**Kick-off: vacuum panel lifting frame**

Tool dealers and hire firms are asking us for a hand-moved vacuum frame for laying large tiles, stone slabs and glass. Their customers are small site crews who can't get a crane indoors. Hire firms also want the suction units to earn money separately, so each unit must come off and work alone as a cordless hand lifter.

What we need:

- Panels up to 200 kg, from 1.0 x 2.0 m to 1.5 x 3.0 m, carried flat or upright.
- Holding force at least twice the panel's weight, flat and upright, as is usual for vacuum lifting gear.
- Either suction unit can hold the whole panel if the other pump stops. The crew can see the vacuum at all times.
- A suction unit used alone is rated at 170 kg on its own straps.
- 1.5 hours' running per charge. Packs are 14.8 V, to suit the dealers' chargers, and each pump draws 16 W.
- The frame can be rolled over finished floors with its panel, so that the crew needn't carry the full weight.
- It is set to another panel size by hand, without tools.
- Complete mass no more than 35 kg.
- Stowed for a van, no more than 2.5 x 1.2 x 0.3 m.
- Vacuum connections are G1/8 with 6 mm hose, which the dealers already stock.
- It works on building sites, in stone dust, slurry and rain.

We plan on 1,000 complete kits a year. This is a middle-priced product: it has to stand up to hire use, but buyers will compare prices. Wearing parts should be replaceable at a hire counter.

We are a general metal and plastics works with printing, machining, press, sheet-metal, welding, moulding and assembly shops. Regular suppliers cover castings, forgings, extrusions, rubber, springs, finishing, electronics and catalogue parts.

The designer's answer:

**What 200 kg asks of the cups**

The panel weighs 1,962 N, and upright it hangs on friction alone. I design for 60 kPa, though the pump can reach 80, and for a friction coefficient of 0.5. A 203 mm cup, counted only over its 170 mm disc, pulls 0.0227 m² x 60 kPa = 1.36 kN. Four cups would hold 2.7 kN upright, 1.4 times the weight, which is too little. Six hold 8.2 kN flat and 4.1 kN upright: 4.2 and 2.1 times.

**A ladder that slides**

A welded frame would be stiffer, but it couldn't follow panels from 1.0 to 1.5 m wide. I use two 2 m rails and three 990 mm crossbars, all of 40 x 40 slotted aluminium profile. Three cups slide on each rail. The rails can stand 622 to 923 mm apart, and at 710 mm the cups cover 0.91 x 1.43 m.

With handles and dolly run out, a rail spans about 2.3 m and sees some 400 N m from its half of panel and frame. Its section modulus is about 4,200 mm³, so the stress is 95 MPa. The same section scaled to 30 mm would reach 225 MPa, past the 170 MPa yield of 6063-T6. Stiffness is the weaker side: even with the load spread evenly, 5 x 1,141 N x 2,300³ / (384 x 69,000 x 83,500) gives 31 mm of sag for a rail alone, so a stiff panel carries part of the bending. A 40 x 80 rail would cure that, but at about twice the weight it adds 6 kg and breaks the mass limit.

**Clamps a crew can work**

Bent steel saddles hold the outer crossbars with three knobs each. Four angle brackets hold the middle bar, each with one M8 screw per leg, so it can stand askew; it is set at 12.5°.

A cup holder straddles its rail, with a knurled M8 screw through each cheek. With the rails upright a cup must hold 327 N along the slot. At 2 N m by hand, a screw clamps with 2 / (0.2 x 0.008) = 1.25 kN. Two screws, each with two rubbing faces at 0.15, resist 750 N. Wet slots need a test.

**Suction units that come off**

A fixed pump box with a tank would be simpler, but couldn't work alone. Instead, a cordless lifter sits on a dock plate on each outer crossbar. Its own ring seal closes on the plate, and a port there leads to the cups.

Four sprung pins hold each lifter. A hand presses its foam down by 2 mm, with about 75 N, so that their conical noses slide over its rim; vacuum then does the holding. The pin blocks stand 1 mm off the rim, so that any lifter fits either dock even when its nylon has swollen. A catch holds each pin back while the lifter is changed.

Used alone, a lifter hangs on four steel eyes at 417 N each. The eye bends at 175 MPa, half the yield of S355. If only two straps pull taut it sees 350, so it must be thicker.

**Handles and wheels at opposite ends**

With the other end supported and the handles right out, each grip takes about 475 N. The handle slides through 254 mm. Right out, the grip's middle is 378 mm from the clamp knob, so a 22 x 2 tube sees 475 x 378 / 577 = 311 MPa. Plain 235 MPa tube would bend, so I use heat-treated 42CrMo4. One person can't be asked to hold 475 N, so a webbing loop for each tube must come in the box. It is slung round the tube inside the grip, and a second person takes about half, some 240 N.

The dolly has four 100 mm castors on two carriers, which swing on a 12 mm rod. On wheels alone each carrier bears about 1,140 N. At 105 mm from its block the rod sees 1,140 x 105 / 170 = 700 MPa; against the block, at 61 mm, 409 MPa. Hardened 42CrMo4 at 45 HRC yields near 1,300 MPa. Before a panel is rolled, the dolly is run out and the carriers swung endwise; the wheels then reach 41 mm past the buffers. Without brakes a loaded frame could roll away, so all four castors have them, and a hire counter stocks one kind. The pedal reaches 64 mm from the swivel's axis and the wheel 82 mm, so the pedal clears the rail wherever the wheel does.

The lifters stand 42 mm higher than wheels swung to the back, so a frame laid on that side would rest on its packs. Four steel feet, on the ends of the outer crossbars where nothing slides, stand 13 mm higher than the lifters. A tongue in the bar's lower slot keeps each foot upright. If the bare frame is dragged on two of them, 80 N at each sole bends the 40 x 3 mm plate at 80 x 151 / 61.6 = 196 MPa, and S355 yields at 355. With a panel on the cups they would bend, so the frame is laid on its feet only without one.

**Two circuits, or one**

The hose runs from the left dock through the far row to a link valve, on to the right dock, and through the near row. With the link open, either lifter empties or releases all six cups. Shut, each row is a separate circuit. A second valve shuts off one cup for a short panel. No valve lies between a dock and its row, so each gauge reads its own cups. If a lifter is taken away, its dock's port must be plugged; two rubber bungs for this must come in the box.

The 6 mm hose runs outside the profiles with slack for the slides. Inside each lifter, wires pass through the hollow handle, and the three plugs fit only their own sockets.

**Pump and pack**

A bought 14.8 V, 16 W diaphragm pump draws 1.1 A. A 2.6 Ah pack gives 2.6 / 1.1 = 2.4 hours when new, which leaves room for ageing. The pump stands in rubber, the board cuts off a stalled motor, and a foam filter guards the inlet.

**Processes at a thousand kits**

- Profiles are stock, sawn and tapped.
- Saddles, brackets, feet, carriers and dock plates are laser cut, as 2,000 to 4,000 a year doesn't call for press tools. The 8,000 small anchor eyes do go to the press.
- Cup holders, 6,000 a year with ribs and cheeks, are die-cast in A380; only the rail's channel is milled.
- Lifter shells are moulded in PA6-GF30, with draft and bosses open to the parting line. Battery parts are PC-ABS.
- Cup pads are compression moulded in NBR.
- Knobs, slot nuts, castors, fittings, grips, gauges, pumps and cell packs are bought.

**Building and servicing it**

Lifters and cups are built apart. Slot nuts go into the profiles before caps, feet and buffers shut them in. Then the rails are laid in the cups, and the crossbars, docks, handles and dolly follow, with hoses and lifters last. A hire counter can change a cup, hose, castor, grip or battery separately.

**Check against the brief**

The model still lacks the webbing loops and bungs, and the wider bases and docks, the thicker eyes, the straps, the carriers' links and locks, the hand knobs, the switch boots, the splash guards and the buzzers asked for below; each of them holds up its release.

- Panel sizes: the cups suit 1.0 x 2.0 m. A 3.0 m panel overhangs them by about 0.79 m at each end at the setting above; bending of thin slabs is to be tested, and their share of the rails' sag worked out; if it's too much, the rails must be stiffened.
- Twice the weight: flat met by calculation, 4.2 times with all six cups. Upright isn't shown yet, as its 2.1 on dry panels hangs on the assumed friction of 0.5. With one cup shut off, upright falls to 1.7, so a short panel must be lighter. Upright has no room for wet, slippery stone, so friction must be tested. At a usual wet 0.2 to 0.3 upright misses, with 0.8 to 1.2 times; two padded straps, hooked to the frame and passed round the panel, must bear its lower edge. Where the frame can take 981 N from each strap has to be worked out.
- One pump stopped: not shown yet. With the link valve open and both lifters docked, all six cups still pull 4.2 times flat and 2.1 upright when dry, but whether one pump's 20 L/min keeps up with leaks on rough stone is to be tested.
- Visible vacuum: a gauge on each lifter, but whether its 28 mm dial can be read from the grips, flat and upright, is to be tested.
- 170 kg alone: the eyes carry it with a margin only when all four straps are taut; the nylon towers and screws that hold them are to be tested. Over the 0.0288 m² inside the seal's lip, 80 kPa holds only 1.4 times that weight, and 60 kPa only 1.0; a shortfall if the factor of two is applied here too. The seal must enclose 2 x 1,668 N / 60 kPa = 0.056 m², which takes a wider base and dock, as the saddles leave little room for longer ones.
- Running time, voltage and power: 14.8 V and 16 W met; 2.4 hours calculated, to be tested on aged packs. The dealers must be asked whether their chargers fit the pack's socket.
- Rolling: missed for a 3.0 m panel held lengthwise. The wheels reach only 1.07 m from the frame's middle, so the panel's end would touch the floor first; it has to be held with its long side across the rails. The rod is strong enough with the carriers near their blocks, but if they stay put while the rails go from 710 to 923 mm, it sees 1,140 x 212 / 170 = 1,420 MPa, past its yield. Against the blocks the castors strike the rails as they swivel, so the carriers belong at 105 mm, and only the user keeps them there. A link must hold each carrier at that distance and still let it swing; with 1,300 / 700 = 1.9 times to yield, the rod is to be tested over door sills. On end the carriers swing freely, so the frame can topple over the rod; they need a lock.
- No tools: missed. Cups, outer crossbars, docks and handles are set by hand, but rail spacing and dolly need hexagon keys. Brackets, rod blocks and collars must be reshaped to make room for hand knobs, whose grip has to be tested.
- Mass: missed once the open changes are in. The frame as drawn comes to about 32.6 kg, and the webbing loops to 0.2. Wider bases and docks add about 2 kg, the straps 1, and knobs and links 0.7, which makes 36.5 kg before the thicker eyes, locks, guards and buzzers. So more than 1.5 kg has to be saved, first in the steel saddles and carriers, and the kit weighed.
- Stowed size: met, about 2.2 x 1.04 x 0.26 m over the feet against 2.5 x 1.2 x 0.3 m, with the left crossbar moved inward and the handles and dolly in.
- G1/8 and 6 mm hose: met, at every cup and dock.
- Dust, slurry and rain: missed as drawn. The main switch's slot lies open over the board, and the grille opens onto the motor; they need a rubber boot and a splash guard, then have to be tested.
- Wearing parts: met, as cups, castors and grips unscrew and the lifter's foam and filter pull out, though a cup's rubber is bonded to its disc and is changed with it.
- Price: not costed.
- Hire use: endurance and drops are to be tested.

Some weak spots can't stay. There is no alarm, tank or check valve at the cups, so one large leak empties its circuit, which is all six cups when the link valve is open. The straps for wet panels must therefore go round every panel, and stay on until it is about to be set down; their hold is to be tested. Each lifter must get a low-vacuum buzzer; a sealed way for its sensor into the space under the base, and a place for it by the board, have to be worked out.

design.py (build123d, millimetres) builds the pieces and their assembly, and ends with product, the parts list, where each made piece names the folder of its shop programs. Its other words: bodies: what moves as one, the first standing still; joins: how the copies of a body hold; joints: a tree, each at 0 in the pose drawn; stops: copies that meet at the end of a range; loops: pins that close a linkage; springs: their two ends; cables: drawn only; order: each copy with the way it comes from, and how far; show: about six seconds of the product at work; carries: the load of its use; yearly: how many are made in a year; spec: the ratings, loads, sizes and flows of such a product; drives: what moves each axis; tools: tool points with their payload. Part 1 of 3:

FILE: design.py
"""Vacuum panel lifting frame for 200 kg: two rails, three crossbars, six cups, two docked cordless lifters, two handles and a dolly."""

from collections import defaultdict
from functools import cache
from math import acos, ceil, cos, degrees, hypot, radians, sin, sqrt, tan

from build123d import *


# ---- Frame: 40 x 40 profile with 8 mm slots and a 6.8 core for M8
PROFILE, PROFILE_R, CORE_D, END_THREAD = 40, 3, 6.8, 20
HALF = PROFILE / 2
SLOT_W, LIP_T, SLOT_ROOM, SLOT_KNEE, SLOT_FLOOR, SLOT_DEPTH = 8.4, 3, 20.6, 8, 10, 13.3  # inside of the slots
VOID, VOID_AT = 6.6, 15.1
RAIL_L, RAIL_Y, RAIL_Z = 2000, 355, 64
RAIL_TOP = RAIL_Z + HALF
BAR_L, BAR_Z = 990, RAIL_Z + PROFILE
BAR_TOP = BAR_Z + HALF
BAR_X = (-700, 650)
MID_X, MID_Y, MID_SKEW = -52, 13, 12.5
CAP_W, CAP_T, CAP_WALL, CAP_SEAT = PROFILE - 0.4, 5, 2, 2.5
BUFFER_D, BUFFER_L = 28, 26
KNOB_D, SMALL_KNOB_D, KNOB_H = 28, 23, 22
KNOB_STUD, LONG_STUD, SMALL_STUD, KNURLED_STUD = 14, 30, 10, 14
M4_CLEAR, M6_CLEAR, M8_CLEAR = 4.5, 6.6, 9
NUT_L, WASHER_T, LEAD_IN, END_CHAMFER = 18, 1.6, 0.5, 0.8
HOSE_CLIP_X, HOSE_CLIP_W, HOSE_CLIP_H = 357, 22, 9

SADDLE_T, SADDLE_R, SADDLE_GAP = 2.66, 2.7, 40.9
SADDLE_OUT, SADDLE_IN, WING, WING_KNEE, WING_TIP = 20, 85, 65, 15, 31
WING_KNOB, HOOD_KNOB, WING_R = 48, 68, 4
BRACKET_T, BRACKET_R, BRACKET_W, BRACKET_LEG, BRACKET_HOLE, BRACKET_CLIP = 3.04, 3.1, 28, 35, 21.5, 7
FOOT_T, FOOT_R, FOOT_TOP, FOOT_SOLE, TONGUE_L, TONGUE_W = 3.04, 3.1, 158, 24, 10, 8  # its top, over the crossbar's axis, is 13 higher than the lifters

# ---- Handles: 22 mm handlebar tube
TUBE_D, TUBE_WALL, TUBE_L, TUBE_X, TUBE_KNOB = 22, 2, 520, -771, 20
TUBE_RISE = 10  # its axis over the rail: it lies on the lips of the slot
SLEEVE_L, SLEEVE_WALL, SLEEVE_PLAY, SLEEVE_TOP, SLEEVE_CREST = 100, 3.6, 0.4, 48, 16
SLEEVE_NOTCH, SLEEVE_NOTCH_W, SLEEVE_SCREW = 38, 9, 30
GRIP_D, GRIP_L, GRIP_RING_D, GRIP_RING_L = 29, 132, 33, 11

# ---- Cups: 8 inch
CUP_D = 203
CUP_X = ((-572, 15, 651), (-573, -67, 583))  # near row, far row
PLATE_T = 4.76
DISC_D, DISC_Z = 170, 9
PAD_RIM, PAD_RIM_Z = 88.5, 16
PAD_ROOF, PAD_RIB_Z, LIP_ROOT_Z, LIP_LAND = 6.5, 5, 8, 2  # the lip gives 5 before the panel meets the ribs
SIEVE_D, SIEVE_T = 14, 2
PAD_RINGS, PAD_RIB_W = (20, 38, 72), 3
HOLDER_D, HOLDER_T, HOLDER_BOSS_T, HOLDER_RIB_Z = 166, 2.5, 3.5, 30
HOLDER_Z = DISC_Z + PLATE_T
CUP_SCREW_R, CUP_SCREW_ANGLES = 76, (45, 90, 135, 225, 270, 315)
CUP_PORT_Y, VALVE_Z, BANJO_Z, BANJO_H, BANJO_D = 56, 66, 30.5, 13, 13.5
CHEEK_L, CHEEK_SHOULDER, CHEEK_PEAK, CHEEK_IN, CHEEK_OUT, CHEEK_SEAT = 128, 56, 82, 19.7, 24.3, 24.2
CHANNEL_W, SEAT_X = PROFILE + 0.3, 58  # the screws draw the cheeks in
WINDOW_X, WINDOW_Z, WINDOW_L, WINDOW_H = 35, 40, 32, 9
G18, G18_PITCH = 9.73, 0.907  # G1/8 pipe thread, ISO 228
HOSE_D, RING_GROOVE_D, RING_GROOVE = 6, 13.2, 0.9  # the groove squeezes a 10 x 1.2 O-ring by a quarter

# ---- Docks
DOCK_W, DOCK_L, DOCK_R, DOCK_Y = 252, 372, 30, (17, 10)
DOCK_TOP = BAR_TOP + PLATE_T
DOCK_KNOB = 168
DOCK_PORT = (45, 33)
BLOCK_L, BLOCK_W, BLOCK_H, BLOCK_SHOULDER, BLOCK_CREST, BLOCK_WALL = 42, 38, 38, 17, 9, 2.5
BLOCK_ANGLE, BLOCK_AT = 38, 56  # on a radius of the lifter's corner, which it locates with room for the nylon to swell
BLOCK_SCREWS = [(x, y) for x in (11, 31) for y in (-13, 13)]
BLOCK_FOOT, BLOCK_LEAD = 3.5, 3
PIN_D, PIN_Z, PIN_REACH, PIN_TIP_D, PIN_NOSE = 8, 30, 11, 4.4, 3.5
PIN_TRAVEL = 12  # the pin is pulled past the place where its catch rises, and is then held with its nose flush
PIN_SHOULDER, PIN_STEP_D, PIN_TAIL_D, PIN_END, PIN_CLIP, PIN_EYE = 18, 6, 5, 51, 41.6, 47.5
BORE_END = 39
CATCH_X, CATCH_T, CATCH_W, CATCH_Z, CATCH_RISE, CATCH_FLOOR = 15, 3, 12, 21, 0.8, 13  # the blade under the button
CLIP_T = 0.7
RING_D, RING_WIRE, RING_T, RING_DROOP = 25, 1.6, 2.6, 40

# ---- Dolly
ROD_D, ROD_L, ROD_X, ROD_RISE = 12, 990, 915, 23
ROD_Z = RAIL_TOP + ROD_RISE
ROD_CAP_D, ROD_CAP_L, ROD_CAP_END = 15, 26, 2.5
CLAMP_W, CLAMP_L, CLAMP_FOOT, CLAMP_BODY, CLAMP_H, CLAMP_HOLES, CLAMP_SCREW_Z, CLAMP_SLIT = 54, 20, 7, 24, 38, 38, 33, 2
CARRIER_L, CARRIER_W, CARRIER_T, CARRIER_R, CARRIER_Y = 274, 76, 3.04, 3.1, 250
CARRIER_RISE, CARRIER_FLANGE, LUG_W, LUG_R, LUG_HOLE = 31, 15, 60, 14, 14
CASTOR_X, CASTOR_HOLES, CASTOR_PLATE_T = 86.5, (73, 45), 2.5  # 100 mm plate castor, holes 73 x 45
WHEEL_D, WHEEL_W, HUB_D, TRAIL, AXLE_DROP = 100, 24, 66, 32, 78
COLLAR_D, COLLAR_L, COLLAR_SCREW, BUSH_FLANGE, WAVE_GAP = 22, 12, 8, 1, 1

# ---- Lifter: z from the dock's face, y along the handle
LIFTER_L, LIFTER_W = 299, 184
SIDE_R, END_R, CORNER_R = 300, 90, 55
SKIRT_Z, DECK_Z, DECK_T, RIB_Z = 9, 26, 3, 10
ROOF_Z = DECK_Z - DECK_T
GROOVE_IN, GRID_X, GRID_Y, RIB_T = 22.6, 18, 22, 1.6  # underside
FOAM_H, FOAM_SQUEEZE, SEAL_LIP_IN, SEAL_BEAD = 17, 2, 17.5, 1  # the foam is drawn free; a hand presses it 2 under the pins, and the vacuum a further 2 to 6, onto lip and pads
TOWER_R, WALL, SPLIT_Z, TOWER_TOP, TOWER_SLOPE = 33, 2.5, 90, 119, 7
PUMP_TOWER, CELL_TOWER = (-100, 13), (98, 22)  # middle, and length of the straight sides
HANDLE_R, DIMPLE_R, DIMPLE_DEPTH, DIMPLE_PITCH, DIMPLE_ROWS = 18, 3, 0.5, 8, (12, 30, 50)
COLLAR_H, COLLAR_WALL, COLLAR_BLEND = 7, 2.2, 1.6  # round each tower
EYE_T, EYE_W, EYE_X, EYE_H, EYE_HOLE, EYE_R, EYE_HEEL, EYE_HEEL_R, EYE_CLEAR = 3.42, 20, 50, 23, 9, 4.3, 10, 2, 5.2
FLOOR_Z = DECK_Z + EYE_T
FLOOR_TOP = FLOOR_Z + WALL
FOOT_SCREWS = [(x * GRID_X, y * GRID_Y) for y in (-5, -4, 4, 5) for x in (-1, 1)]
EYE_Y = 4 * GRID_Y
TOWER_SCREWS = [(-27, -90, 180), (27, -90, 0), (0, -133.5, 270), (-27, 86, 180), (27, 86, 0)]  # x, y, way to the wall
HANDLE_SCREWS = [(x, y, 0 if x > 0 else 180) for y in (-24, 24) for x in (-9, 9)]
COVER_SEAT_Z = SPLIT_Z + 4
PILOT_D, TAPPING_CLEAR, HEAD_WELL = 2.3, 3.2, 6  # for 2.9 mm tapping screws
GAUGE_AT, GAUGE_Z, GAUGE_D = (-53, -55), 28, 28
INSERT_L, INSERT_D = 7, 6  # M5 heat-set insert for the gauge
INLET_Y, SPIGOT_D, SPIGOT_Z, FILTER_D, FILTER_T, CHECK_D, CHECK_L = -4 * GRID_Y, 11.5, 35.5, 16, 8, 7.8, 10
PUMP_Y, PUMP_Z, PUMP_D, MOTOR_D, MOTOR_Z, MOTOR_TOP = -101, 38.5, 42, 36, 62, 96
MOTOR_CAP_R, MOTOR_CAP_T, MOTOR_CAP_SQUEEZE = 24, 2, 0.6
GRILLE_Z, GRILLE_W = (40, 76), 46
GREEN_Y, RED_Y, WELL_Z, WELL_R, SWITCH_D = 53, 76, 111, 11, 12
SWITCH_BOSS_R = 13.5  # its hollow takes a 14 mm socket on the switch's nut
VENT_TRAVEL, VENT_BOSS_Z, VENT_CLIP_Z, POPPET_TOP, PUSH_ROD_D, PUSH_ROD_Z, PUSH_ROD_L = 2.5, 31, 45, 56, 3, 51.5, 60
POPPET_D, POPPET_HEAD_D, POPPET_HEAD_T, POPPET_LIP_D, POPPET_LIP_T = 5, 12, 2, 7.6, 0.8
VENT_RING, VENT_GROOVE_D, VENT_GROOVE_W = (6, 1.5), 6.3, 1.7  # the O-ring is stretched 5% into its groove, behind the lip
VENT_SEAT_D, VENT_THROAT_D, VENT_SEAT_ANGLE = 9.6, 8, 30  # the cone squeezes it by a fifth
SLIDE_Y, LAMP_Y, LAMP_L, LAMP_W = -85, -96, 17, 4
SLIDE_BODY, SLIDE_PITCH, SLIDE_HOLE, SLIDE_TRAVEL, LEVER_W = (12.7, 6.7, 6.4), 4.7, 1.8, 2.2, 3.9  # slide switch C&K 1101
BOARD_Z, BOARD_T, BOARD_W, BOARD_Y = 101, 1.6, 40, (-117, -70)
BOARD_SCREWS, SOCKET_X, SOCKET_Y = [(-14.5, -96), (14.5, -96)], (-11.5, 0, 11), -75
CONNECTORS = {"Battery": (10.2, 5.2, 10.7, 18), "Pump": (7.9, 8.5, 10.9, 16.5), "Button": (7.4, 5.8, 7, 9.5)}  # XT30, JST VH, JST XH: width, depth, height, mated height
SOCKET_PINS = ((5, 1.8), (3.96, 1.7), (2.5, 1))  # their pitch and hole
BATTERY_Y, CELLS_Y, CELL_D, CELL_L, CELL_Z = 93, 114.4, 18.4, 65, 38.2  # four 18650 cells
TRAY_T, LID_TOP, LID_SCREWS, LID_BOSS_Z = 2, 113, [(-25, 112), (25, 112)], 100
BOLT_W, BOLT_T, BOLT_Y, BOLT_TRAVEL, POST_Y = 12, 3.6, (90.5, 118), 3.5, 112
JACK_X, JACK_W, JACK_Z = 12, 5, CELL_Z + CELL_L + 1.6  # charge socket, in the face that the cover hides
BOLT_Z = LID_TOP - WALL - 0.2 - BOLT_T
LEDGE_PLAY, BOLT_PLAY, GUIDE_Z = 0.15, 0.1, BOLT_Z - 0.3  # the latched pack lifts 0.25, and 0.45 with its tilt, of the 2 that its contacts are pressed in
BOLT_TAIL_D, BOLT_TAIL_L = 2.4, 7.5
GUARD_Y, GUARD_W, GUARD_L = 92.4, 20, 9

# ---- Springs: wire, outside, active coils, free length, fitted length
PIN_SPRING = (0.6, 7.5, 8, 30, BORE_END - PIN_SHOULDER)
CATCH_SPRING = (0.3, 2.8, 9, 15, CATCH_Z + 3 - CATCH_FLOOR)
VENT_SPRING = (0.9, 9, 6, 23.5, VENT_CLIP_Z - VENT_BOSS_Z)
LATCH_SPRING = (0.4, 3.6, 9, 16, 12)

ON = (Align.CENTER, Align.CENTER, Align.MIN)
UNDER = (Align.CENTER, Align.CENTER, Align.MAX)


# ======================================================================== shapes that recur
def slope(angle):
    return tan(radians(angle))


def turned(*points):
    """A solid of revolution about Z, from (radius, z) corners."""
    with BuildPart() as body:
        with BuildSketch(Plane.XZ):
            Polygon(*points, align=None)
        revolve(axis=Axis.Z)
    return body.part


def post(d, z0, z1, draft=0.0):
    """A round post or hole, d across at z0, that narrows toward z1."""
    return turned((0, z0), (d / 2, z0), (d / 2 - abs(z1 - z0) * slope(draft), z1), (0, z1))


def drafted(sketch, z0, z1, draft=0.0):
    """A prism with the sketch's size at z0, that narrows toward z1."""
    with BuildPart() as body:
        extrude(sketch, amount=abs(z1 - z0), taper=draft)
    return Pos(0, 0, z0) * (body.part if z1 > z0 else body.part.mirror(Plane.XY))


def panel(w, l, r=0.0, at=(0, 0)):
    with BuildSketch() as face:
        with Locations(at):
            RectangleRounded(w, l, r) if r else Rectangle(w, l)
    return face.sketch


def stadium(straight, r, at=(0, 0), angle=90):
    with BuildSketch() as face:
        with Locations(at):
            SlotCenterToCenter(straight, 2 * r, rotation=angle)
    return face.sketch


def outline(points, r=0.0):
    with BuildSketch() as face:
        Polygon(*points, align=None)
        if r:
            fillet(face.vertices(), r)
    return face.sketch


def mirrored(half):
    """The corners of an outline that is symmetric about its second axis, from those of its right half."""
    return [*half, *[(-u, v) for u, v in reversed(half) if u]]


def bent_strip(path, t, r):
    """The section of a bent sheet, from the corners of its middle line."""
    with BuildSketch() as face:
        with BuildLine():
            FilletPolyline(*path, radius=r + t / 2)
        trace(line_width=t)
    return face.sketch


def sleeve(outer, inner, length):
    with BuildPart() as body:
        Cylinder(outer / 2, length, align=ON)
        Cylinder(inner / 2, length, align=ON, mode=Mode.SUBTRACT)
    return body.part


def bore(d, z0, z1):
    """A hole along Z with a lead-in at both mouths."""
    r = d / 2
    return turned((0, z0), (r + LEAD_IN, z0), (r, z0 + LEAD_IN), (r, z1 - LEAD_IN), (r + LEAD_IN, z1), (0, z1))


def coil(spring):
    wire, outer, _, _, fitted = spring
    return sleeve(outer, outer - 2 * wire, fitted)


# ======================================================================== standard parts
def shank(d, length, point=0.6):
    return [(0, -length), (d / 2 - point, -length), (d / 2, point - length), (d / 2, 0)]


def socket_screw(d, length, head, key):
    with BuildPart() as screw:
        add(turned(*shank(d, length, d / 10), *head))
        with BuildSketch(Plane.XY.offset(head[-1][1])):
            RegularPolygon(key / 2, 6, major_radius=False)
        extrude(amount=-0.55 * head[-1][1], mode=Mode.SUBTRACT)
    return screw.part


def cap_screw(d, length):
    """ISO 4762"""
    across, key = {4: (7, 3), 6: (10, 5)}[d]
    return socket_screw(d, length, [(across / 2, 0), (across / 2, 0.9 * d), (across / 2 - 0.1 * d, d), (0, d)], key)


def button_screw(d, length):
    """ISO 7380"""
    across, key = {4: (7.6, 2.5), 6: (10.5, 4), 8: (14, 5)}[d]
    r, h = across / 2, 0.55 * d
    return socket_screw(d, length, [(r, 0), (r, 0.15 * h), (0.9 * r, 0.4 * h), (0.72 * r, 0.72 * h), (0.44 * r, h), (0, h)], key)


def tapping_screw(d, length):
    r, h = 0.95 * d, 0.83 * d
    with BuildPart() as screw:
        add(turned((0, -length), (0.1 * d, -length), (d / 2, 0.8 * d - length), (d / 2, 0), (r, 0), (r, 0.55 * h), (0.65 * r, h), (0, h)))
        with BuildSketch(Plane.XY.offset(h)):
            Rectangle(d, 0.22 * d)
            Rectangle(0.22 * d, d)
        extrude(amount=-0.55 * h, mode=Mode.SUBTRACT)
    return screw.part


STOP_SCREW = 10


def make_set_screw():
    """ISO 4026 M6 x 10"""
    with BuildPart() as screw:
        add(turned(*shank(6, STOP_SCREW), (0, 0)))
        with BuildSketch():
            RegularPolygon(1.5, 6, major_radius=False)
        extrude(amount=-3.1, mode=Mode.SUBTRACT)
    return screw.part


def make_lock_nut():
    """ISO 7040 M6"""
    with BuildPart() as nut:
        with BuildSketch():
            RegularPolygon(5, 6, major_radius=False)
        extrude(amount=5.2)
        add(turned((0, 5.2), (4.7, 5.2), (4, 7), (0, 7)))
        Cylinder(3, 7, align=ON, mode=Mode.SUBTRACT)
    return nut.part


def make_washer():
    """ISO 7089 M6"""
    return sleeve(12, 6.4, WASHER_T)


def make_e_clip():
    """DIN 6799, groove 4"""
    with BuildPart() as clip:
        with BuildSketch():
            Circle(4.5)
            Circle(2, mode=Mode.SUBTRACT)
            Polygon((0, -1.65), (1.2, -1.65), (5, -2.3), (5, 2.3), (1.2, 1.65), (0, 1.65), align=None, mode=Mode.SUBTRACT)
        extrude(amount=CLIP_T)
    return clip.part


def o_ring(bore, cord):
    with BuildPart() as ring:
        Torus((bore + cord) / 2, cord / 2)
    return ring.part


NUT_TOP, NUT_BOTTOM = {6: -1.3, 8: -0.9}, -9.5  # the handle tube sinks 1 into the slot, over an M6 nut


def slot_nut(d):
    """Nut for the 8 mm slot, along X, with a leaf that holds it up against the lips; z = 0 is the profile's face."""
    with BuildPart() as nut:
        with BuildSketch(Plane.YZ):
            Polygon(*mirrored([(6.5, NUT_BOTTOM), (9.6, -6), (9.6, -LIP_T), (4.1, -LIP_T), (4.1, NUT_TOP[d])]), align=None)
        extrude(amount=NUT_L / 2, both=True)
        with BuildSketch(Plane.XZ):
            Polygon((4.6, NUT_BOTTOM), (7.5, -SLOT_DEPTH), (9, -SLOT_DEPTH), (9, 0.4 - SLOT_DEPTH), (7.7, 0.4 - SLOT_DEPTH), (5.1, NUT_BOTTOM), align=None)
        extrude(amount=3, both=True)
        Cylinder(d / 2, 20, mode=Mode.SUBTRACT)
    return nut.part


def star_knob(across, stud):
    """Seven-lobed nylon knob on an M6 stud."""
    r = across / 2
    with BuildPart() as knob:
        add(turned(*shank(6, stud), (6, 0), (6.5, 10), (r, 13), (r, KNOB_H - 3), (r - 2, KNOB_H - 1), (r / 2, KNOB_H), (0, KNOB_H)))
        with PolarLocations(1.16 * r, 7):
            Cylinder(0.33 * r, KNOB_H, align=ON, mode=Mode.SUBTRACT)
    return knob.part


def make_knurled_screw():
    with BuildPart() as screw:  # its fine knurl is left plain
        add(turned(*shank(8, KNURLED_STUD), (8, 0), (8, 2), (14.4, 2), (15, 2.6), (15, 8.4), (14, 9.4), (7, 10), (0, 10)))
    return screw.part


def make_buffer():
    with BuildPart() as buffer:
        add(turned(*shank(8, 17), (BUFFER_D / 2, 0), (BUFFER_D / 2, 5), (BUFFER_D / 2 - 3, BUFFER_L), (0, BUFFER_L)))
        fillet(buffer.edges().sort_by(Axis.Z)[-1], 3)
    return buffer.part


# ======================================================================== frame
@cache
def profile_section():
    floor = HALF - SLOT_DEPTH
    slot = mirrored([(SLOT_FLOOR / 2, floor), (SLOT_ROOM / 2, HALF - SLOT_KNEE), (SLOT_ROOM / 2, HALF - LIP_T), (SLOT_W / 2, HALF - LIP_T), (SLOT_W / 2, HALF + 1)])
    with BuildSketch() as section:
        RectangleRounded(PROFILE, PROFILE, PROFILE_R)
        with PolarLocations(0, 4):
            Polygon(*slot, align=None, mode=Mode.SUBTRACT)
        fillet([v for v in section.vertices() if min(abs(v.X), abs(v.Y)) < HALF - PROFILE_R - 1], 0.5)
        with GridLocations(2 * VOID_AT, 2 * VOID_AT, 2, 2):
            RectangleRounded(VOID, VOID, 1.2, mode=Mode.SUBTRACT)
        Circle(CORE_D / 2, mode=Mode.SUBTRACT)
    return section.sketch


def profile_bar(length):
    with BuildPart() as bar:
        extrude(Plane.YZ * profile_section(), amount=length / 2, both=True)
        with GridLocations(length - END_THREAD, 0, 2, 1):
            Cylinder(4, END_THREAD, rotation=(0, 90, 0), mode=Mode.SUBTRACT)  # M8 in the core
    return bar.part


def make_rail():
    return profile_bar(RAIL_L)


def make_crossbar():
    return profile_bar(BAR_L)


def make_end_cap():
    """A hollow lid on z = 0, with a screw seat and two pegs that clock it in the profile's corners."""
    with BuildPart() as cap:
        add(drafted(panel(CAP_W, CAP_W, PROFILE_R), 0, CAP_T, 2))
        fillet(cap.edges().group_by(Axis.Z)[-1], 1)
        add(drafted(panel(CAP_W - 2 * CAP_WALL, CAP_W - 2 * CAP_WALL, 1.5), 0, CAP_T - CAP_WALL, 2), mode=Mode.SUBTRACT)
        add(post(19, CAP_T - 1, 0, 2))
        with PolarLocations(sqrt(2) * (VOID_AT + 1.2), 2, start_angle=45):
            add(post(3.6, CAP_T - 1, -4, 1))
        add(post(15, CAP_T, CAP_SEAT, 2), mode=Mode.SUBTRACT)
        add(post(8.5, CAP_SEAT, 0), mode=Mode.SUBTRACT)
    return cap.part


def make_hose_clip():
    """A bridge over the hose, with two feet that stick in the slot, which runs along X."""
    with BuildPart() as clip:
        extrude(panel(HOSE_CLIP_W, HOSE_CLIP_W, 1.5), amount=HOSE_CLIP_H)
        chamfer(clip.edges().group_by(Axis.Z)[-1], 0.8)
        Box(HOSE_CLIP_W - 2, SLOT_W, 2 * LIP_T, align=UNDER)
        with BuildSketch(Plane.XZ):
            with Locations((0, -HOSE_D / 2)):
                SlotCenterToCenter(2 * HOSE_D + 0.4, HOSE_D + 0.4, rotation=90)
        extrude(amount=HOSE_CLIP_W, both=True, mode=Mode.SUBTRACT)
    return clip.part


def saddle_path():
    wall = SADDLE_GAP / 2 + SADDLE_T / 2
    return [(-u, v) for u, v in mirrored([(WING, SADDLE_T / 2), (wall, SADDLE_T / 2), (wall, PROFILE + SADDLE_T / 2)])]


def make_saddle():
    """A hat over the crossbar; its wings lie on the rail, whose slot runs along X through the origin."""
    with BuildPart() as saddle:
        extrude(Plane.XZ * bent_strip(saddle_path(), SADDLE_T, SADDLE_R), amount=SADDLE_IN, both=True)
        with BuildSketch() as plan:
            Polygon(*mirrored([(WING, -SADDLE_OUT), (WING, WING_KNEE), (WING_TIP, SADDLE_IN)]), align=None)
            fillet([v for v in plan.vertices() if v.Y < SADDLE_IN], WING_R)
        extrude(amount=2 * PROFILE, mode=Mode.INTERSECT)
        with Locations((-WING_KNOB, 0), (WING_KNOB, 0), (0, HOOD_KNOB)):
            Cylinder(M6_CLEAR / 2, 2 * PROFILE, align=ON, mode=Mode.SUBTRACT)
    return saddle.part


def make_angle_bracket():
    """The upright lies against the crossbar at x = 0, the foot on the rail."""
    mid, side = BRACKET_T / 2, BRACKET_W / 2
    clipped = [(-1, -side), (BRACKET_LEG - BRACKET_CLIP, -side), (BRACKET_LEG, BRACKET_CLIP - side), (BRACKET_LEG, side - BRACKET_CLIP), (BRACKET_LEG - BRACKET_CLIP, side), (-1, side)]
    with BuildPart() as bracket:
        extrude(Plane.XZ * bent_strip([(BRACKET_LEG, mid), (mid, mid), (mid, BRACKET_LEG)], BRACKET_T, BRACKET_R), amount=side, both=True)
        extrude(outline(clipped), amount=BRACKET_LEG, mode=Mode.INTERSECT)
        extrude(Plane.ZY * outline(clipped), amount=BRACKET_LEG, both=True, mode=Mode.INTERSECT)
        with Locations((BRACKET_HOLE, 0)):
            Cylinder(M8_CLEAR / 2, 4 * BRACKET_T, mode=Mode.SUBTRACT)
        with Locations((0, 0, HALF)):
            Cylinder(M8_CLEAR / 2, 4 * BRACKET_T, rotation=(0, 90, 0), mode=Mode.SUBTRACT)
    return bracket.part


def make_foot():
    """It stands on the end of an outer crossbar, at x = 0, whose axis is X; a tongue in the lower slot keeps it upright."""
    mid, low = FOOT_T / 2, 0.3 - HALF
    with BuildPart() as foot:
        extrude(Plane.XZ * bent_strip([(mid, low), (mid, FOOT_TOP - mid), (FOOT_SOLE, FOOT_TOP - mid)], FOOT_T, FOOT_R), amount=HALF, both=True)
        fillet(foot.edges().filter_by(Axis.Z).group_by(Axis.X)[-1], 6)
        with Locations((0, 0, low)):
            Box(4 * FOOT_T, TONGUE_W + 3, 14, mode=Mode.SUBTRACT)  # relief beside the tongue
        extrude(Plane.XZ * bent_strip([(-TONGUE_L, low + mid), (mid, low + mid), (mid, -11)], FOOT_T, FOOT_R), amount=TONGUE_W / 2, both=True)
        Cylinder(M8_CLEAR / 2, 4 * FOOT_T, rotation=(0, 90, 0), mode=Mode.SUBTRACT)
    return foot.part


# ======================================================================== handles
@cache
def sleeve_section():
    """About the rail's axis: square round the rail, with a roof over the tube."""
    inside = HALF + SLEEVE_PLAY
    outside = inside + SLEEVE_WALL
    with BuildSketch() as section:
        add(outline(mirrored([(outside, -HALF - SLEEVE_WALL), (outside, HALF + 1.5), (SLEEVE_CREST / 2, SLEEVE_TOP)]), 4))
        add(outline(mirrored([(inside, -HALF), (inside, inside), (6, HALF + TUBE_RISE + TUBE_D / 2 + 0.5)]), 1.5), mode=Mode.SUBTRACT)
    return section.sketch


def make_handle_holder():
    with BuildPart() as holder:
        extrude(Plane.YZ * sleeve_section(), amount=SLEEVE_L / 2, both=True)
        with BuildSketch(Plane.XZ):
            with Locations((SLEEVE_L / 2, 0)):
                SlotOverall(2 * SLEEVE_NOTCH, SLEEVE_NOTCH_W)
        extrude(amount=PROFILE, both=True, mode=Mode.SUBTRACT)
        Cylinder(3, SLEEVE_TOP, align=ON, mode=Mode.SUBTRACT)  # M6 for the clamp knob
        with GridLocations(2 * SLEEVE_SCREW, 0, 2, 1):
            Cylinder(M6_CLEAR / 2, PROFILE, align=UNDER, mode=Mode.SUBTRACT)
    return holder.part


def make_handle_tube():
    """From its inner end at x = 0 toward -X."""
    with BuildPart() as tube:
        with BuildSketch(Plane.YZ):
            Circle(TUBE_D / 2)
            Circle(TUBE_D / 2 - TUBE_WALL, mode=Mode.SUBTRACT)
        extrude(amount=-TUBE_L)
        chamfer(tube.edges().filter_by(GeomType.CIRCLE).group_by(SortBy.RADIUS)[-1], END_CHAMFER)
        with Locations((-TUBE_KNOB, 0)):
            Cylinder(M6_CLEAR / 2, 2 * TUBE_D, mode=Mode.SUBTRACT)
    return tube.part


def make_tube_plug():
    """A soft bung, drawn as moulded: it is squeezed into the tube."""
    r = TUBE_D / 2 - TUBE_WALL + 0.35
    with BuildPart() as bung:
        add(turned((0, 1.5), (r - 2.2, 1.5), (r - 2, -10), (r - 1, -10), (r - 0.08, -8.5), (r, 0), (TUBE_D / 2 - 0.3, 0), (TUBE_D / 2 - 0.4, 2), (TUBE_D / 2 - 2, 3.5), (0, 3.5)))
    return bung.part


def make_grip():
    """Lock-on grip, closed at z = 0, where the tube ends."""
    r, neck, inside = GRIP_D / 2, TUBE_D / 2 + 2, TUBE_D / 2 - 0.3
    with BuildPart() as grip:  # its fine tread is left plain
        add(turned((0, 0), (inside, 0), (inside, GRIP_L - 1), (inside + 1, GRIP_L), (neck, GRIP_L), (neck, GRIP_L - GRIP_RING_L), (r + 1, GRIP_L - GRIP_RING_L), (r, GRIP_L - GRIP_RING_L - 4),
                   (r, GRIP_RING_L + 4), (r + 1, GRIP_RING_L), (neck, GRIP_RING_L), (neck, -2), (neck - 3, -4), (0, -4)))
        add(Pos(0, 0, GRIP_L / 2 - 0.5) * sleeve(GRIP_D + 1, GRIP_D - 1, 1), mode=Mode.SUBTRACT)
    return grip.part


def make_grip_ring():
    with BuildPart() as ring:
        with BuildSketch():
            Circle(GRIP_RING_D / 2)
            with Locations((GRIP_RING_D / 2 - 1, 0)):
                RectangleRounded(6, 13, 2)
        extrude(amount=GRIP_RING_L)
        chamfer(ring.edges().group_by(Axis.Z)[0] + ring.edges().group_by(Axis.Z)[-1], 0.8)
        Cylinder(TUBE_D / 2 + 2, GRIP_RING_L, align=ON, mode=Mode.SUBTRACT)
        with Locations((GRIP_RING_D / 2 - 1, 0, GRIP_RING_L / 2)):
            Cylinder(2, 14, rotation=(90, 0, 0))  # its clamp screw
    return ring.part


# ======================================================================== cups
CUP_SCREWS = [(CUP_SCREW_R * cos(radians(a)), CUP_SCREW_R * sin(radians(a))) for a in CUP_SCREW_ANGLES]


def make_cup_pad():
    r, disc = CUP_D / 2, DISC_D / 2
    with BuildPart() as pad:
        with BuildSketch(Plane.XZ):
            with BuildLine():
                Polyline((PAD_RIM, PAD_RIM_Z - 3), (PAD_RIM - 1, PAD_RIM_Z), (disc, PAD_RIM_Z), (disc, DISC_Z), (0, DISC_Z), (0, PAD_ROOF), (disc, PAD_ROOF), (PAD_RIM - 0.5, LIP_ROOT_Z), (r - LIP_LAND, 0), (r, 0), (r, 1.5))
                SagittaArc((r, 1.5), (PAD_RIM, PAD_RIM_Z - 3), -1.2)
            make_face()
        revolve(axis=Axis.Z)
        with BuildSketch(Plane.XY.offset(PAD_RIB_Z)):  # ribs that bear the panel, with air ways between them
            for ring in reversed(PAD_RINGS):
                Circle(ring + PAD_RIB_W / 2)
                Circle(ring - PAD_RIB_W / 2, mode=Mode.SUBTRACT)
            with PolarLocations(disc / 2, 8):
                Rectangle(disc, PAD_RIB_W + 1, mode=Mode.SUBTRACT)
            with PolarLocations((PAD_RINGS[1] + PAD_RINGS[2]) / 2, 8, start_angle=22.5):
                Rectangle(PAD_RINGS[2] - PAD_RINGS[1] - 12, PAD_RIB_W)
        extrude(amount=PAD_ROOF - PAD_RIB_Z)
        with Locations((0, CUP_PORT_Y)):
            Cylinder(SIEVE_D / 2, DISC_Z, align=ON, mode=Mode.SUBTRACT)  # filter seat and port
    return pad.part


def make_cup_filter():
    with BuildPart() as disc:
        Cylinder(SIEVE_D / 2 + 0.2, SIEVE_T, align=ON)
    return disc.part


def make_cup_disc():
    with BuildPart() as disc:
        Cylinder(DISC_D / 2, PLATE_T, align=ON)
        with Locations(*CUP_SCREWS):
            Hole(2)  # M4
        with Locations((0, CUP_PORT_Y)):
            Hole(G18 / 2)
    return disc.part


def cheek_openings(reach):
    """Two windows and the screw's hole and seat in the cheek on the +Y side, carried out to y = reach."""
    start = CHEEK_IN - 2
    with BuildPart() as cores:
        for x in (-WINDOW_X, WINDOW_X):
            add(drafted(panel(WINDOW_L, WINDOW_H, 3, (x, WINDOW_Z)), CHEEK_OUT + 2, start, 3))
            add(drafted(panel(WINDOW_L, WINDOW_H, 3, (x, WINDOW_Z)), CHEEK_OUT + 2, reach))
        with Locations((0, RAIL_Z)):
            add(turned((0, start), (M8_CLEAR / 2 - 0.3, start), (M8_CLEAR / 2, CHEEK_SEAT), (9, CHEEK_SEAT), (9, reach), (0, reach)))
    return Plane((0, 0, 0), x_dir=(-1, 0, 0), z_dir=(0, 1, 0)).location * cores.part


@cache
def cup_holder_casting():
    deck = HOLDER_Z + HOLDER_T
    quarter = [(62, 36), (44, 52), (23, 52), (20, 69)]
    pockets = [panel(34, 33, 2.5, (0, 49.5)), outline([(21, 33), (57, 33), (57, 36.5), (43, 49), (21, 49)], 1.6), outline([(-21, 33), (-21, 49), (-43, 49), (-57, 36.5), (-57, 33)], 1.6)]
    tall = CHEEK_PEAK - deck
    with BuildPart() as cheek:
        with BuildSketch(Plane.XZ) as side:
            Polygon(*mirrored([(CHEEK_L / 2, deck), (CHEEK_L / 2 - 1.5, CHEEK_SHOULDER), (0, CHEEK_PEAK)]), align=None)
            fillet(side.vertices().group_by(Axis.Y)[-1], 30)
            fillet(side.vertices().filter_by_position(Axis.Y, CHEEK_SHOULDER - 1, CHEEK_SHOULDER + 1), 6)
        extrude(amount=-PROFILE)
        with BuildSketch(Plane.YZ):
            Polygon((CHEEK_IN - tall * slope(1.2), deck), (CHEEK_OUT + tall * slope(0.7), deck), (CHEEK_OUT, CHEEK_PEAK), (CHEEK_IN, CHEEK_PEAK), align=None)
        extrude(amount=CHEEK_L, both=True, mode=Mode.INTERSECT)
        add(cheek_openings(PROFILE), mode=Mode.SUBTRACT)
    with BuildPart() as holder:
        add(post(HOLDER_D, HOLDER_Z, deck, 5))
        add(drafted(outline(mirrored([*[(x, -y) for x, y in reversed(quarter)], *quarter]), 2), deck, HOLDER_RIB_Z, 2))
        add(drafted(panel(2 * SEAT_X, 60, 2.5), HOLDER_RIB_Z, deck, 3), mode=Mode.SUBTRACT)
        with PolarLocations(0, 2):
            for pocket in pockets:
                add(drafted(pocket, HOLDER_RIB_Z, deck, 3), mode=Mode.SUBTRACT)
            add(cheek.part)
        for x in (-SEAT_X, 0, SEAT_X):
            add(drafted(panel(5, 2 * CHEEK_IN + 4, 0, (x, 0)), deck, RAIL_Z - HALF + 0.5, 2))  # seats for the rail
        roots = holder.edges().filter_by_position(Axis.Z, deck - 0.01, deck + 0.01)
        fillet(roots.filter_by(lambda edge: not edge.is_closed), 0.8)
        with Locations(*CUP_SCREWS):
            add(post(9.4, deck, HOLDER_Z + HOLDER_BOSS_T, 10))
            add(post(M4_CLEAR + 0.3, HOLDER_Z + HOLDER_BOSS_T, HOLDER_Z, 3), mode=Mode.SUBTRACT)
        with Locations((0, CUP_PORT_Y)):
            add(post(17.5, deck, HOLDER_Z, 4), mode=Mode.SUBTRACT)
    return holder.part


def make_cup_holder():
    with BuildPart() as holder:
        add(cup_holder_casting())
        with Locations((0, 0, RAIL_Z - HALF)):
            Box(2 * CHEEK_L, CHANNEL_W, PROFILE, align=ON, mode=Mode.SUBTRACT)  # milled to the rail
    return holder.part


MOUTH, STUD_L, AIR_D = 21, 4.5, 5
DOCK_MOUTH_Z, VALVE_MOUTH_Z = 16, VALVE_Z - HOLDER_Z
VALVE_TOP, VALVE_HEX_Z = VALVE_MOUTH_Z + 7, HOLDER_RIB_Z + 2 - HOLDER_Z  # its hexagon stands over the holder's ribs, where a spanner swings
BANJO_SEAT, BANJO_STEM_D, Y_ANGLE = BANJO_Z - HOLDER_Z, 8, 140
SIDEWAYS = Rot(0, 90, 0)


def mouth():
    """A push-in mouth for 6 mm hose, along Z."""
    return turned((0, 0), (5, 0), (5, 8), (6, 9), (6, MOUTH - 3), (4.2, MOUTH - 3), (4.2, MOUTH - 1.5), (5.5, MOUTH - 1.5), (5.5, MOUTH), (0, MOUTH))


def mouth_way():
    return turned((0, 0), (2, 0), (2, 10), (HOSE_D / 2, 10), (HOSE_D / 2, MOUTH), (0, MOUTH))


def port_stud(height):
    """A G1/8 stud under a round foot with the O-ring's groove; z = 0 is its sealing face."""
    with BuildPart() as stud:
        add(turned(*shank(G18, STUD_L), (7, 0), (7, height), (0, height)))
        add(sleeve(RING_GROOVE_D, G18, RING_GROOVE), mode=Mode.SUBTRACT)
    return stud.part


def fitting(height, top, ways, hexagon=1.5):
    """A stud with its hexagon, and above that a body that swivels on it; ways are the angles of its mouths."""
    mouths = [Pos(0, 0, height) * Rot(0, 0, way) * SIDEWAYS for way in ways]
    with BuildPart() as body:
        add(port_stud(hexagon))
        with BuildSketch(Plane.XY.offset(hexagon)):
            RegularPolygon(7.01, 6, major_radius=False)
        extrude(amount=6)
        add(turned((0, hexagon + 6), (5.5, hexagon + 6), (5.5, hexagon + 7), (6.5, hexagon + 7), (6.5, top - 1), (5.5, top), (0, top)))
        with Locations(*mouths):
            add(mouth())
        add(post(AIR_D, -STUD_L, height + 2.5), mode=Mode.SUBTRACT)
        with Locations(*mouths):
            add(mouth_way(), mode=Mode.SUBTRACT)
    return body.part


def make_banjo_bolt():
    """A hollow bolt for two banjos, tightened from above with a 5 mm key."""
    head = BANJO_SEAT + 2 * BANJO_H
    with BuildPart() as bolt:
        add(port_stud(BANJO_SEAT))
        add(turned((0, BANJO_SEAT), (BANJO_STEM_D / 2, BANJO_SEAT), (BANJO_STEM_D / 2, head), (6, head), (6, head + 3.4), (5.4, head + 4), (0, head + 4)))
        with BuildSketch(Plane.XY.offset(head + 4)):
            RegularPolygon(2.5, 6, major_radius=False)
        extrude(amount=-3.5, mode=Mode.SUBTRACT)
        add(post(AIR_D, -STUD_L, head - 4), mode=Mode.SUBTRACT)
        with Locations((0, 0, BANJO_SEAT + BANJO_H / 2), (0, 0, head - BANJO_H / 2)):
            Cylinder(1.75, BANJO_STEM_D + 1, rotation=(0, 90, 0), mode=Mode.SUBTRACT)
    return bolt.part


def make_banjo():
    """It swivels on the bolt, and its mouth points along X."""
    with BuildPart() as banjo:
        Cylinder(BANJO_D / 2, BANJO_H)
        add(SIDEWAYS * mouth())
        Cylinder(BANJO_STEM_D / 2, BANJO_H, mode=Mode.SUBTRACT)
        Cylinder(BANJO_STEM_D / 2 + 1.3, 4.4, mode=Mode.SUBTRACT)  # air way round the bolt
        add(SIDEWAYS * mouth_way(), mode=Mode.SUBTRACT)
    return banjo.part


def valve_body(ways):
    with BuildPart() as valve:
        add(fitting(VALVE_MOUTH_Z, VALVE_TOP, ways, VALVE_HEX_Z))
        add(post(8, VALVE_TOP, VALVE_MOUTH_Z - 4), mode=Mode.SUBTRACT)
        add(post(10, VALVE_TOP - 2, VALVE_TOP - 3.5), mode=Mode.SUBTRACT)
    return valve.part


def make_cup_valve():
    """It shuts its cup off from the hose, for a panel that is too short to cover it."""
    return valve_body((0,))


def make_link_valve():
    """The mouth on +X is always open to the cup; the plug opens and shuts the one on +Y."""
    return valve_body((0, 90))


def make_valve_handle():
    """A wing and a screw on a plug that is open toward +X and +Y."""
    with BuildPart() as handle:
        add(post(7.96, VALVE_TOP, VALVE_MOUTH_Z - 4))
        add(post(9.9, VALVE_TOP - 2.05, VALVE_TOP - 3.45))  # a collar keeps it in
        add(post(AIR_D, VALVE_MOUTH_Z - 4, VALVE_MOUTH_Z + 2.5), mode=Mode.SUBTRACT)
        with Locations((0, 0, VALVE_MOUTH_Z)):
            Cylinder(2, 5, rotation=(0, 90, 0), align=ON, mode=Mode.SUBTRACT)
            Cylinder(2, 5, rotation=(-90, 0, 0), align=ON, mode=Mode.SUBTRACT)
        add(post(14, VALVE_TOP, VALVE_TOP + 8, 5))
        add(drafted(stadium(14, 2.5, (-7, 0), 0), VALVE_TOP + 2, VALVE_TOP + 7.5, 3))
        add(post(6, VALVE_TOP + 8, VALVE_TOP + 9, 30))
    return handle.part


def make_dock_elbow():
    return fitting(DOCK_MOUTH_Z, DOCK_MOUTH_Z + 7, (90,))


def make_dock_tee():
    return fitting(DOCK_MOUTH_Z, DOCK_MOUTH_Z + 7, (90, 270))


# ======================================================================== docks
def lifter_corner():
    """The centre of the corner arc that joins the side and end arcs of the lifter's outline."""
    a, b = Vector(LIFTER_W / 2 - SIDE_R, 0), Vector(0, LIFTER_L / 2 - END_R)
    ra, rb, apart, way = SIDE_R - CORNER_R, END_R - CORNER_R, (b - a).length, (b - a).normalized()
    along = (ra**2 - rb**2 + apart**2) / (2 * apart)
    return a + way * along + Vector(-way.Y, way.X) * sqrt(ra**2 - along**2)


CORNER = lifter_corner()
BLOCK_PLACES = [Pos(sx * CORNER.X, sy * CORNER.Y) * Rot(0, 0, 90 - sx * (90 - sy * BLOCK_ANGLE)) * Pos(BLOCK_AT, 0) for sy in (-1, 1) for sx in (-1, 1)]
DOCK_THREADS = [tuple((place * Pos(x, y)).position)[:2] for place in BLOCK_PLACES for x, y in BLOCK_SCREWS]


def make_dock_plate():
    with BuildPart() as plate:
        extrude(panel(DOCK_W, DOCK_L, DOCK_R), amount=PLATE_T)
        with GridLocations(0, 2 * DOCK_KNOB, 1, 2):
            Hole(M6_CLEAR / 2)
        with Locations(*DOCK_THREADS):
            Hole(2)  # M4
        with Locations(DOCK_PORT):
            Hole(G18 / 2)
    return plate.part


def block_bore(start):
    """The pin's way through the lock block, from x = start; it has a little draft."""
    r = PIN_D / 2 + 0.25
    return Pos(0, 0, PIN_Z) * Rot(0, 90, 0) * turned((0, start), (r, start), (r, 0), (r - 0.22, BORE_END), (PIN_TAIL_D / 2 + 0.12, BORE_END), (PIN_TAIL_D / 2 + 0.12, BLOCK_L), (0, BLOCK_L))


def block_wells():
    """The screws' wells and the catch's pocket, all open upward."""
    with BuildPart() as wells:
        with Locations(*BLOCK_SCREWS):
            add(post(8, BLOCK_H, BLOCK_FOOT, 0.5))
            add(post(M4_CLEAR, BLOCK_FOOT, 0, 1))
        add(drafted(panel(CATCH_T + 0.5, CATCH_W + 0.6, 0, (CATCH_X, 0)), BLOCK_H, CATCH_FLOOR, 0.5))
    return wells.part


def block_room():
    inner, ceiling, tube = BLOCK_W / 2 - BLOCK_WALL, PIN_Z - PIN_D / 2 - BLOCK_WALL + 0.5, PIN_D / 2 + 2
    with BuildPart() as room:
        add(drafted(panel(BLOCK_L - 2 * BLOCK_WALL, 2 * inner, 1.5, (BLOCK_L / 2, 0)), 0, PIN_Z, 1))
        with BuildSketch(Plane.YZ):
            Polygon(*mirrored([(inner + 1, 0), (inner + 1, BLOCK_SHOULDER - 3), (tube + 2, PIN_Z - 1.5), (tube + 0.2, PIN_Z - 1.5), (tube, ceiling + 2), (tube - 2, ceiling)]), align=None)
        extrude(amount=BLOCK_L, mode=Mode.INTERSECT)
        for x, y in BLOCK_SCREWS:
            add(drafted(stadium(6, 5.6, (x, y + (3 if y > 0 else -3))), PIN_Z, 0, 0.5), mode=Mode.SUBTRACT)
        add(drafted(panel(CATCH_T + 4.5, 20, 0, (CATCH_X, 0)), PIN_Z, CATCH_FLOOR - 2, 1), mode=Mode.SUBTRACT)
    return room.part


def make_lock_block():
    """Its face toward the lifter is at x = 0."""
    with BuildPart() as block:
        add(drafted(panel(BLOCK_L, BLOCK_W, 4, (BLOCK_L / 2, 0)), 0, BLOCK_H, 1))
        with BuildSketch(Plane.YZ) as gable:
            Polygon(*mirrored([(BLOCK_W / 2 + 1, 0), (BLOCK_W / 2 + 1, BLOCK_SHOULDER - 2), (BLOCK_CREST / 2, BLOCK_H)]), align=None)
            fillet(gable.vertices().group_by(Axis.Y)[-1], 4)
        extrude(amount=BLOCK_L, mode=Mode.INTERSECT)
        with BuildSketch(Plane.XZ):  # leads the lifter in
            Polygon((0, BLOCK_H), (0, BLOCK_H - BLOCK_LEAD - 0.6), (BLOCK_LEAD + 0.6, BLOCK_H), align=None)
        extrude(amount=BLOCK_W, both=True, mode=Mode.SUBTRACT)
        add(block_room(), mode=Mode.SUBTRACT)
        add(block_wells(), mode=Mode.SUBTRACT)
        add(block_bore(-1), mode=Mode.SUBTRACT)
    return block.part


PIN_GROOVE = (CATCH_X - PIN_TRAVEL - CATCH_T / 2 - 0.2, CATCH_X - PIN_REACH + CATCH_T / 2 - 0.3)
PIN_STEP = BORE_END - PIN_TRAVEL
PIN_EYE_D = 3.2  # for both turns of the split ring


def pin_profile():
    nose, r, tail = -PIN_REACH, PIN_D / 2, PIN_TAIL_D / 2
    return [(0, nose), (PIN_TIP_D / 2, nose), (r, nose + PIN_NOSE), (r, PIN_SHOULDER), (PIN_STEP_D / 2, PIN_SHOULDER), (PIN_STEP_D / 2, PIN_STEP), (tail, PIN_STEP), (tail, PIN_END - 0.5), (tail - 0.5, PIN_END), (0, PIN_END)]


def make_lock_pin():
    """Along Z, with z = 0 at the block's face. Its cone starts over the rim of a lifter that stands on its free foam; its groove stays inside the bore."""
    with BuildPart() as pin:
        add(turned(*pin_profile()))
        add(Pos(0, 0, PIN_GROOVE[0]) * sleeve(PIN_D + 1, PIN_D - 2 * CATCH_RISE, PIN_GROOVE[1] - PIN_GROOVE[0]), mode=Mode.SUBTRACT)  # for the catch
        add(Pos(0, 0, PIN_CLIP) * sleeve(PIN_D, 4, CLIP_T + 0.05), mode=Mode.SUBTRACT)  # DIN 6799
        with Locations((0, 0, PIN_EYE)):
            Cylinder(PIN_EYE_D / 2, PIN_D, rotation=(90, 0, 0), mode=Mode.SUBTRACT)
    return pin.part


CATCH_HOLE_D = PIN_D + 0.5
CATCH_HOLE_Z = PIN_Z + 0.25
CATCH_CAP_Z = BLOCK_H + 0.5


def make_catch():
    """A button on a blade; the spring lifts the blade into the pin's groove."""
    with BuildPart() as catch:
        add(drafted(stadium(5, 6), CATCH_CAP_Z, CATCH_CAP_Z + 3, 5))
        fillet(catch.edges().group_by(Axis.Z)[-1], 1.5)
        add(drafted(panel(CATCH_T + 0.1, CATCH_W + 0.2), CATCH_CAP_Z, CATCH_Z, 0.5))
        with Locations((0, 0, CATCH_Z)):
            Box(2 * CATCH_T, 3, 3, align=ON, mode=Mode.SUBTRACT)  # the spring's seat
        with Locations((0, 0, CATCH_HOLE_Z)):
            Cylinder(CATCH_HOLE_D / 2, 2 * CATCH_T, rotation=(0, 90, 0), mode=Mode.SUBTRACT)
    return catch.part


def make_pin_spring():
    return coil(PIN_SPRING)


def make_catch_spring():
    return coil(CATCH_SPRING)


def make_pull_ring():
    """A split ring: two turns side by side."""
    with BuildPart() as ring:
        with BuildSketch(Plane.XZ):
            with Locations(((RING_D - RING_WIRE) / 2, 0)), GridLocations(0, RING_T - RING_WIRE, 1, 2):
                Circle(RING_WIRE / 2)
        revolve(axis=Axis.Z)
    return ring.part


# ======================================================================== dolly
def make_dolly_rod():
    with BuildPart() as rod:
        Cylinder(ROD_D / 2, ROD_L)
        chamfer(rod.edges().filter_by(GeomType.CIRCLE), END_CHAMFER)
    return rod.part

def make_rod_cap():
    with BuildPart() as cap:
        add(post(ROD_CAP_D, ROD_CAP_END - ROD_CAP_L, ROD_CAP_END, 1))
        fillet(cap.edges().sort_by(Axis.Z)[-1], 3)
        add(post(ROD_D - 0.3, ROD_CAP_END - ROD_CAP_L, 0, 0.5), mode=Mode.SUBTRACT)
    return cap.part


CLAMP_BORE = ROD_D + 0.03


def make_rod_block():
    with BuildPart() as block:
        with BuildSketch(Plane.XZ):
            Polygon(*mirrored([(CLAMP_W / 2, 0), (CLAMP_W / 2, CLAMP_FOOT), (CLAMP_BODY / 2, CLAMP_FOOT), (CLAMP_BODY / 2, CLAMP_H)]), align=None)
        extrude(amount=CLAMP_L / 2, both=True)
        add(Pos(0, 0, ROD_RISE) * Rot(90, 0, 0) * bore(CLAMP_BORE, -CLAMP_L / 2, CLAMP_L / 2), mode=Mode.SUBTRACT)
        with Locations((0, 0, ROD_RISE)):
            Box(CLAMP_SLIT, CLAMP_L, CLAMP_H, align=ON, mode=Mode.SUBTRACT)
        with GridLocations(CLAMP_HOLES, 0, 2, 1):
            Hole(M6_CLEAR / 2)
        with Locations((0, 0, CLAMP_SCREW_Z)):
            Cylinder(M4_CLEAR / 2, CLAMP_BODY, rotation=(0, -90, 0), align=ON, mode=Mode.SUBTRACT)
            Cylinder(2, CLAMP_BODY, rotation=(0, 90, 0), align=ON, mode=Mode.SUBTRACT)  # M4
    return block.part


CASTOR_BOLTS = [(x * CASTOR_HOLES[0] / 2, y * CASTOR_HOLES[1] / 2) for x in (-1, 1) for y in (-1, 1)]


def carrier_side():
    """A flange with its lug, about the rod's axis."""
    edge = CARRIER_RISE - CARRIER_FLANGE
    root = Vector(LUG_W / 2, edge)
    tangent = (root.normalized() * LUG_R).rotate(Axis.Z, -degrees(acos(LUG_R / root.length)))
    with BuildSketch() as side:
        with BuildLine():
            Polyline((tangent.X, tangent.Y), (root.X, edge), (-root.X, edge), (-tangent.X, tangent.Y))
            ThreePointArc((-tangent.X, tangent.Y), (0, -LUG_R), (tangent.X, tangent.Y))
        make_face()
        with Locations((0, edge + CARRIER_FLANGE / 2)):
            Rectangle(CARRIER_L, CARRIER_FLANGE)
        fillet([v for v in side.vertices() if abs(v.Y - edge) < 0.01], 3)
    return side.sketch


def make_carrier():
    """A channel that hangs on the rod, whose axis is Y."""
    web, wall = CARRIER_RISE - CARRIER_T / 2, (CARRIER_W - CARRIER_T) / 2
    with BuildPart() as carrier:
        extrude(Plane.YZ * bent_strip([(-wall, -LUG_R - 1), (-wall, web), (wall, web), (wall, -LUG_R - 1)], CARRIER_T, CARRIER_R), amount=CARRIER_L / 2, both=True)
        extrude(Plane.XZ * carrier_side(), amount=CARRIER_W, both=True, mode=Mode.INTERSECT)
        add(Rot(90, 0, 0) * bore(LUG_HOLE, -CARRIER_W / 2, CARRIER_W / 2), mode=Mode.SUBTRACT)
        with GridLocations(2 * CASTOR_X, 0, 2, 1), Locations(*CASTOR_BOLTS):
            Hole(M6_CLEAR / 2)
    return carrier.part


def make_bush():
    seat = LUG_HOLE / 2 + 0.02
    with BuildPart() as bush:
        add(turned((0, -6), (seat - 0.3, -6), (seat, -5.2), (seat, 0), (10, 0), (10, BUSH_FLANGE), (0, BUSH_FLANGE)))
        add(bore(ROD_D + 0.08, -6.2, BUSH_FLANGE), mode=Mode.SUBTRACT)
    return bush.part


def make_wave_washer():
    """At its fitted height."""
    return sleeve(20, ROD_D + 0.5, WAVE_GAP)


def make_collar():
    """DIN 705, for the 12 mm rod."""
    with BuildPart() as collar:
        Cylinder(COLLAR_D / 2, COLLAR_L, align=ON)
        chamfer(collar.edges().filter_by(GeomType.CIRCLE), 0.6)
        add(bore(CLAMP_BORE, 0, COLLAR_L), mode=Mode.SUBTRACT)
        with Locations((0, 0, COLLAR_L / 2)):
            Cylinder(3, COLLAR_D, rotation=(0, 90, 0), align=ON, mode=Mode.SUBTRACT)  # M6
    return collar.part


FORK_GAP, FORK_T, RACE_Z = 31, 2.5, -12


def make_castor_plate():
    """The castor's plate and fork share one origin: the middle of the plate's top face."""
    with BuildPart() as plate:
        extrude(panel(CASTOR_HOLES[0] + 21, CASTOR_HOLES[1] + 18, 7), amount=-CASTOR_PLATE_T)
        with Locations(*CASTOR_BOLTS):
            Hole(M6_CLEAR / 2)
        add(post(50, -CASTOR_PLATE_T, RACE_Z + 0.05, 10))
        add(turned((0, RACE_Z + 1), (5, RACE_Z + 1), (5, RACE_Z - FORK_T - 0.05), (11, RACE_Z - FORK_T - 0.05), (11, RACE_Z - 5), (0, RACE_Z - 5)))  # king pin
    return plate.part


def make_castor_fork():
    crown = RACE_Z - FORK_T
    with BuildPart() as fork:
        add(post(54, RACE_Z, crown))
        with BuildSketch(Plane.XZ) as leg:
            Polygon((-21, RACE_Z), (21, RACE_Z), (20, -26), (11 - TRAIL, -AXLE_DROP - 11), (-13 - TRAIL, -AXLE_DROP - 11), (-25, -26), align=None)
            fillet(leg.vertices().group_by(Axis.Y)[0], 8)
        extrude(amount=FORK_GAP / 2 + FORK_T, both=True)
        with Locations((0, 0, crown)):
            Box(WHEEL_D, FORK_GAP, WHEEL_D, align=UNDER, mode=Mode.SUBTRACT)
        add(post(10.1, RACE_Z, crown), mode=Mode.SUBTRACT)
        with BuildSketch(Plane.XZ):
            with Locations((-TRAIL, -AXLE_DROP)):
                Circle(4)
        extrude(amount=FORK_GAP / 2 + FORK_T, both=True, mode=Mode.SUBTRACT)
        with Locations((-17, 0, -23)):
            Box(10, FORK_GAP + 2, 4)  # brake shoe, drawn off the tyre
        with Locations((-38, -FORK_GAP / 2 - 8, -54)):
            Box(36, 13, 4)  # brake pedal, inside the wheel's swing
    return fork.part


def make_castor_axle():
    out = FORK_GAP / 2 + FORK_T
    with BuildPart() as axle:
        Cylinder(4, 2 * out)
        with BuildSketch(Plane.XY.offset(out), Plane.XY.offset(-out - 5)):
            RegularPolygon(6.5, 6, major_radius=False)
        extrude(amount=5)
    return axle.part


def make_castor_hub():
    r, side, boss = HUB_D / 2, WHEEL_W / 2, FORK_GAP / 2 - 0.2
    half = [(4.04, boss), (11, boss), (12, 4), (19, 4), (20, 9), (22, 9), (23, 4), (r - 5, 4), (r - 4, side), (r, side)]
    with BuildPart() as hub:
        add(turned(*half, *[(u, -v) for u, v in reversed(half)]))
    return hub.part


def make_castor_tyre():
    with BuildPart() as tyre:
        Cylinder(WHEEL_D / 2, WHEEL_W)
        fillet(tyre.edges().filter_by(GeomType.CIRCLE), 7)
        Cylinder(HUB_D / 2, WHEEL_W, mode=Mode.SUBTRACT)
        with BuildSketch(Plane.XY.offset(WHEEL_W / 2 - 2.5), Plane.XY.offset(-WHEEL_W / 2 - 0.5)):  # grooves across both shoulders
            with PolarLocations(WHEEL_D / 2 - 4, 20):
                Rectangle(9, 1.5)
        extrude(amount=3, mode=Mode.SUBTRACT)
    return tyre.part


# ======================================================================== lifter: base and seal
@cache
def oval(inset):
    """The lifter's outline, of side, corner and end arcs, drawn in by inset."""
    side, end = Vector(LIFTER_W / 2 - SIDE_R, 0), Vector(0, LIFTER_L / 2 - END_R)
    a, b = ((CORNER - centre).normalized() * (CORNER_R - inset) + CORNER for centre in (side, end))
    with BuildSketch() as face:
        with BuildLine():
            for s in (1, -1):
                ThreePointArc((s * a.X, -a.Y), (s * (LIFTER_W / 2 - inset), 0), (s * a.X, a.Y))
                ThreePointArc((-b.X, s * b.Y), (0, s * (LIFTER_L / 2 - inset)), (b.X, s * b.Y))
                for t in (1, -1):
                    RadiusArc((s * a.X, t * a.Y), (s * b.X, t * b.Y), -s * t * (CORNER_R - inset))
        make_face()
    return face.sketch


def tower_plan(tower, r):
    return stadium(tower[1], r, (0, tower[0]))


def vent_guide():
    """The vent's conical seat, its throat and the poppet's guide."""
    cone, r = (VENT_SEAT_D - VENT_THROAT_D) / 2 / slope(VENT_SEAT_ANGLE), POPPET_D / 2 + 0.175
    return turned((0, ROOF_Z), (VENT_SEAT_D / 2, ROOF_Z), (VENT_THROAT_D / 2, ROOF_Z + cone), (VENT_THROAT_D / 2, DECK_Z), (r, DECK_Z), (r - 0.05, VENT_BOSS_Z), (0, VENT_BOSS_Z))


CONTACT_Y, CONTACT_W, CONTACT_L, CONTACT_SCREW_Y, CONTACT_EAR_W, CONTACT_EAR_T = 105, 17.7, 5.7, 112, 8, 2
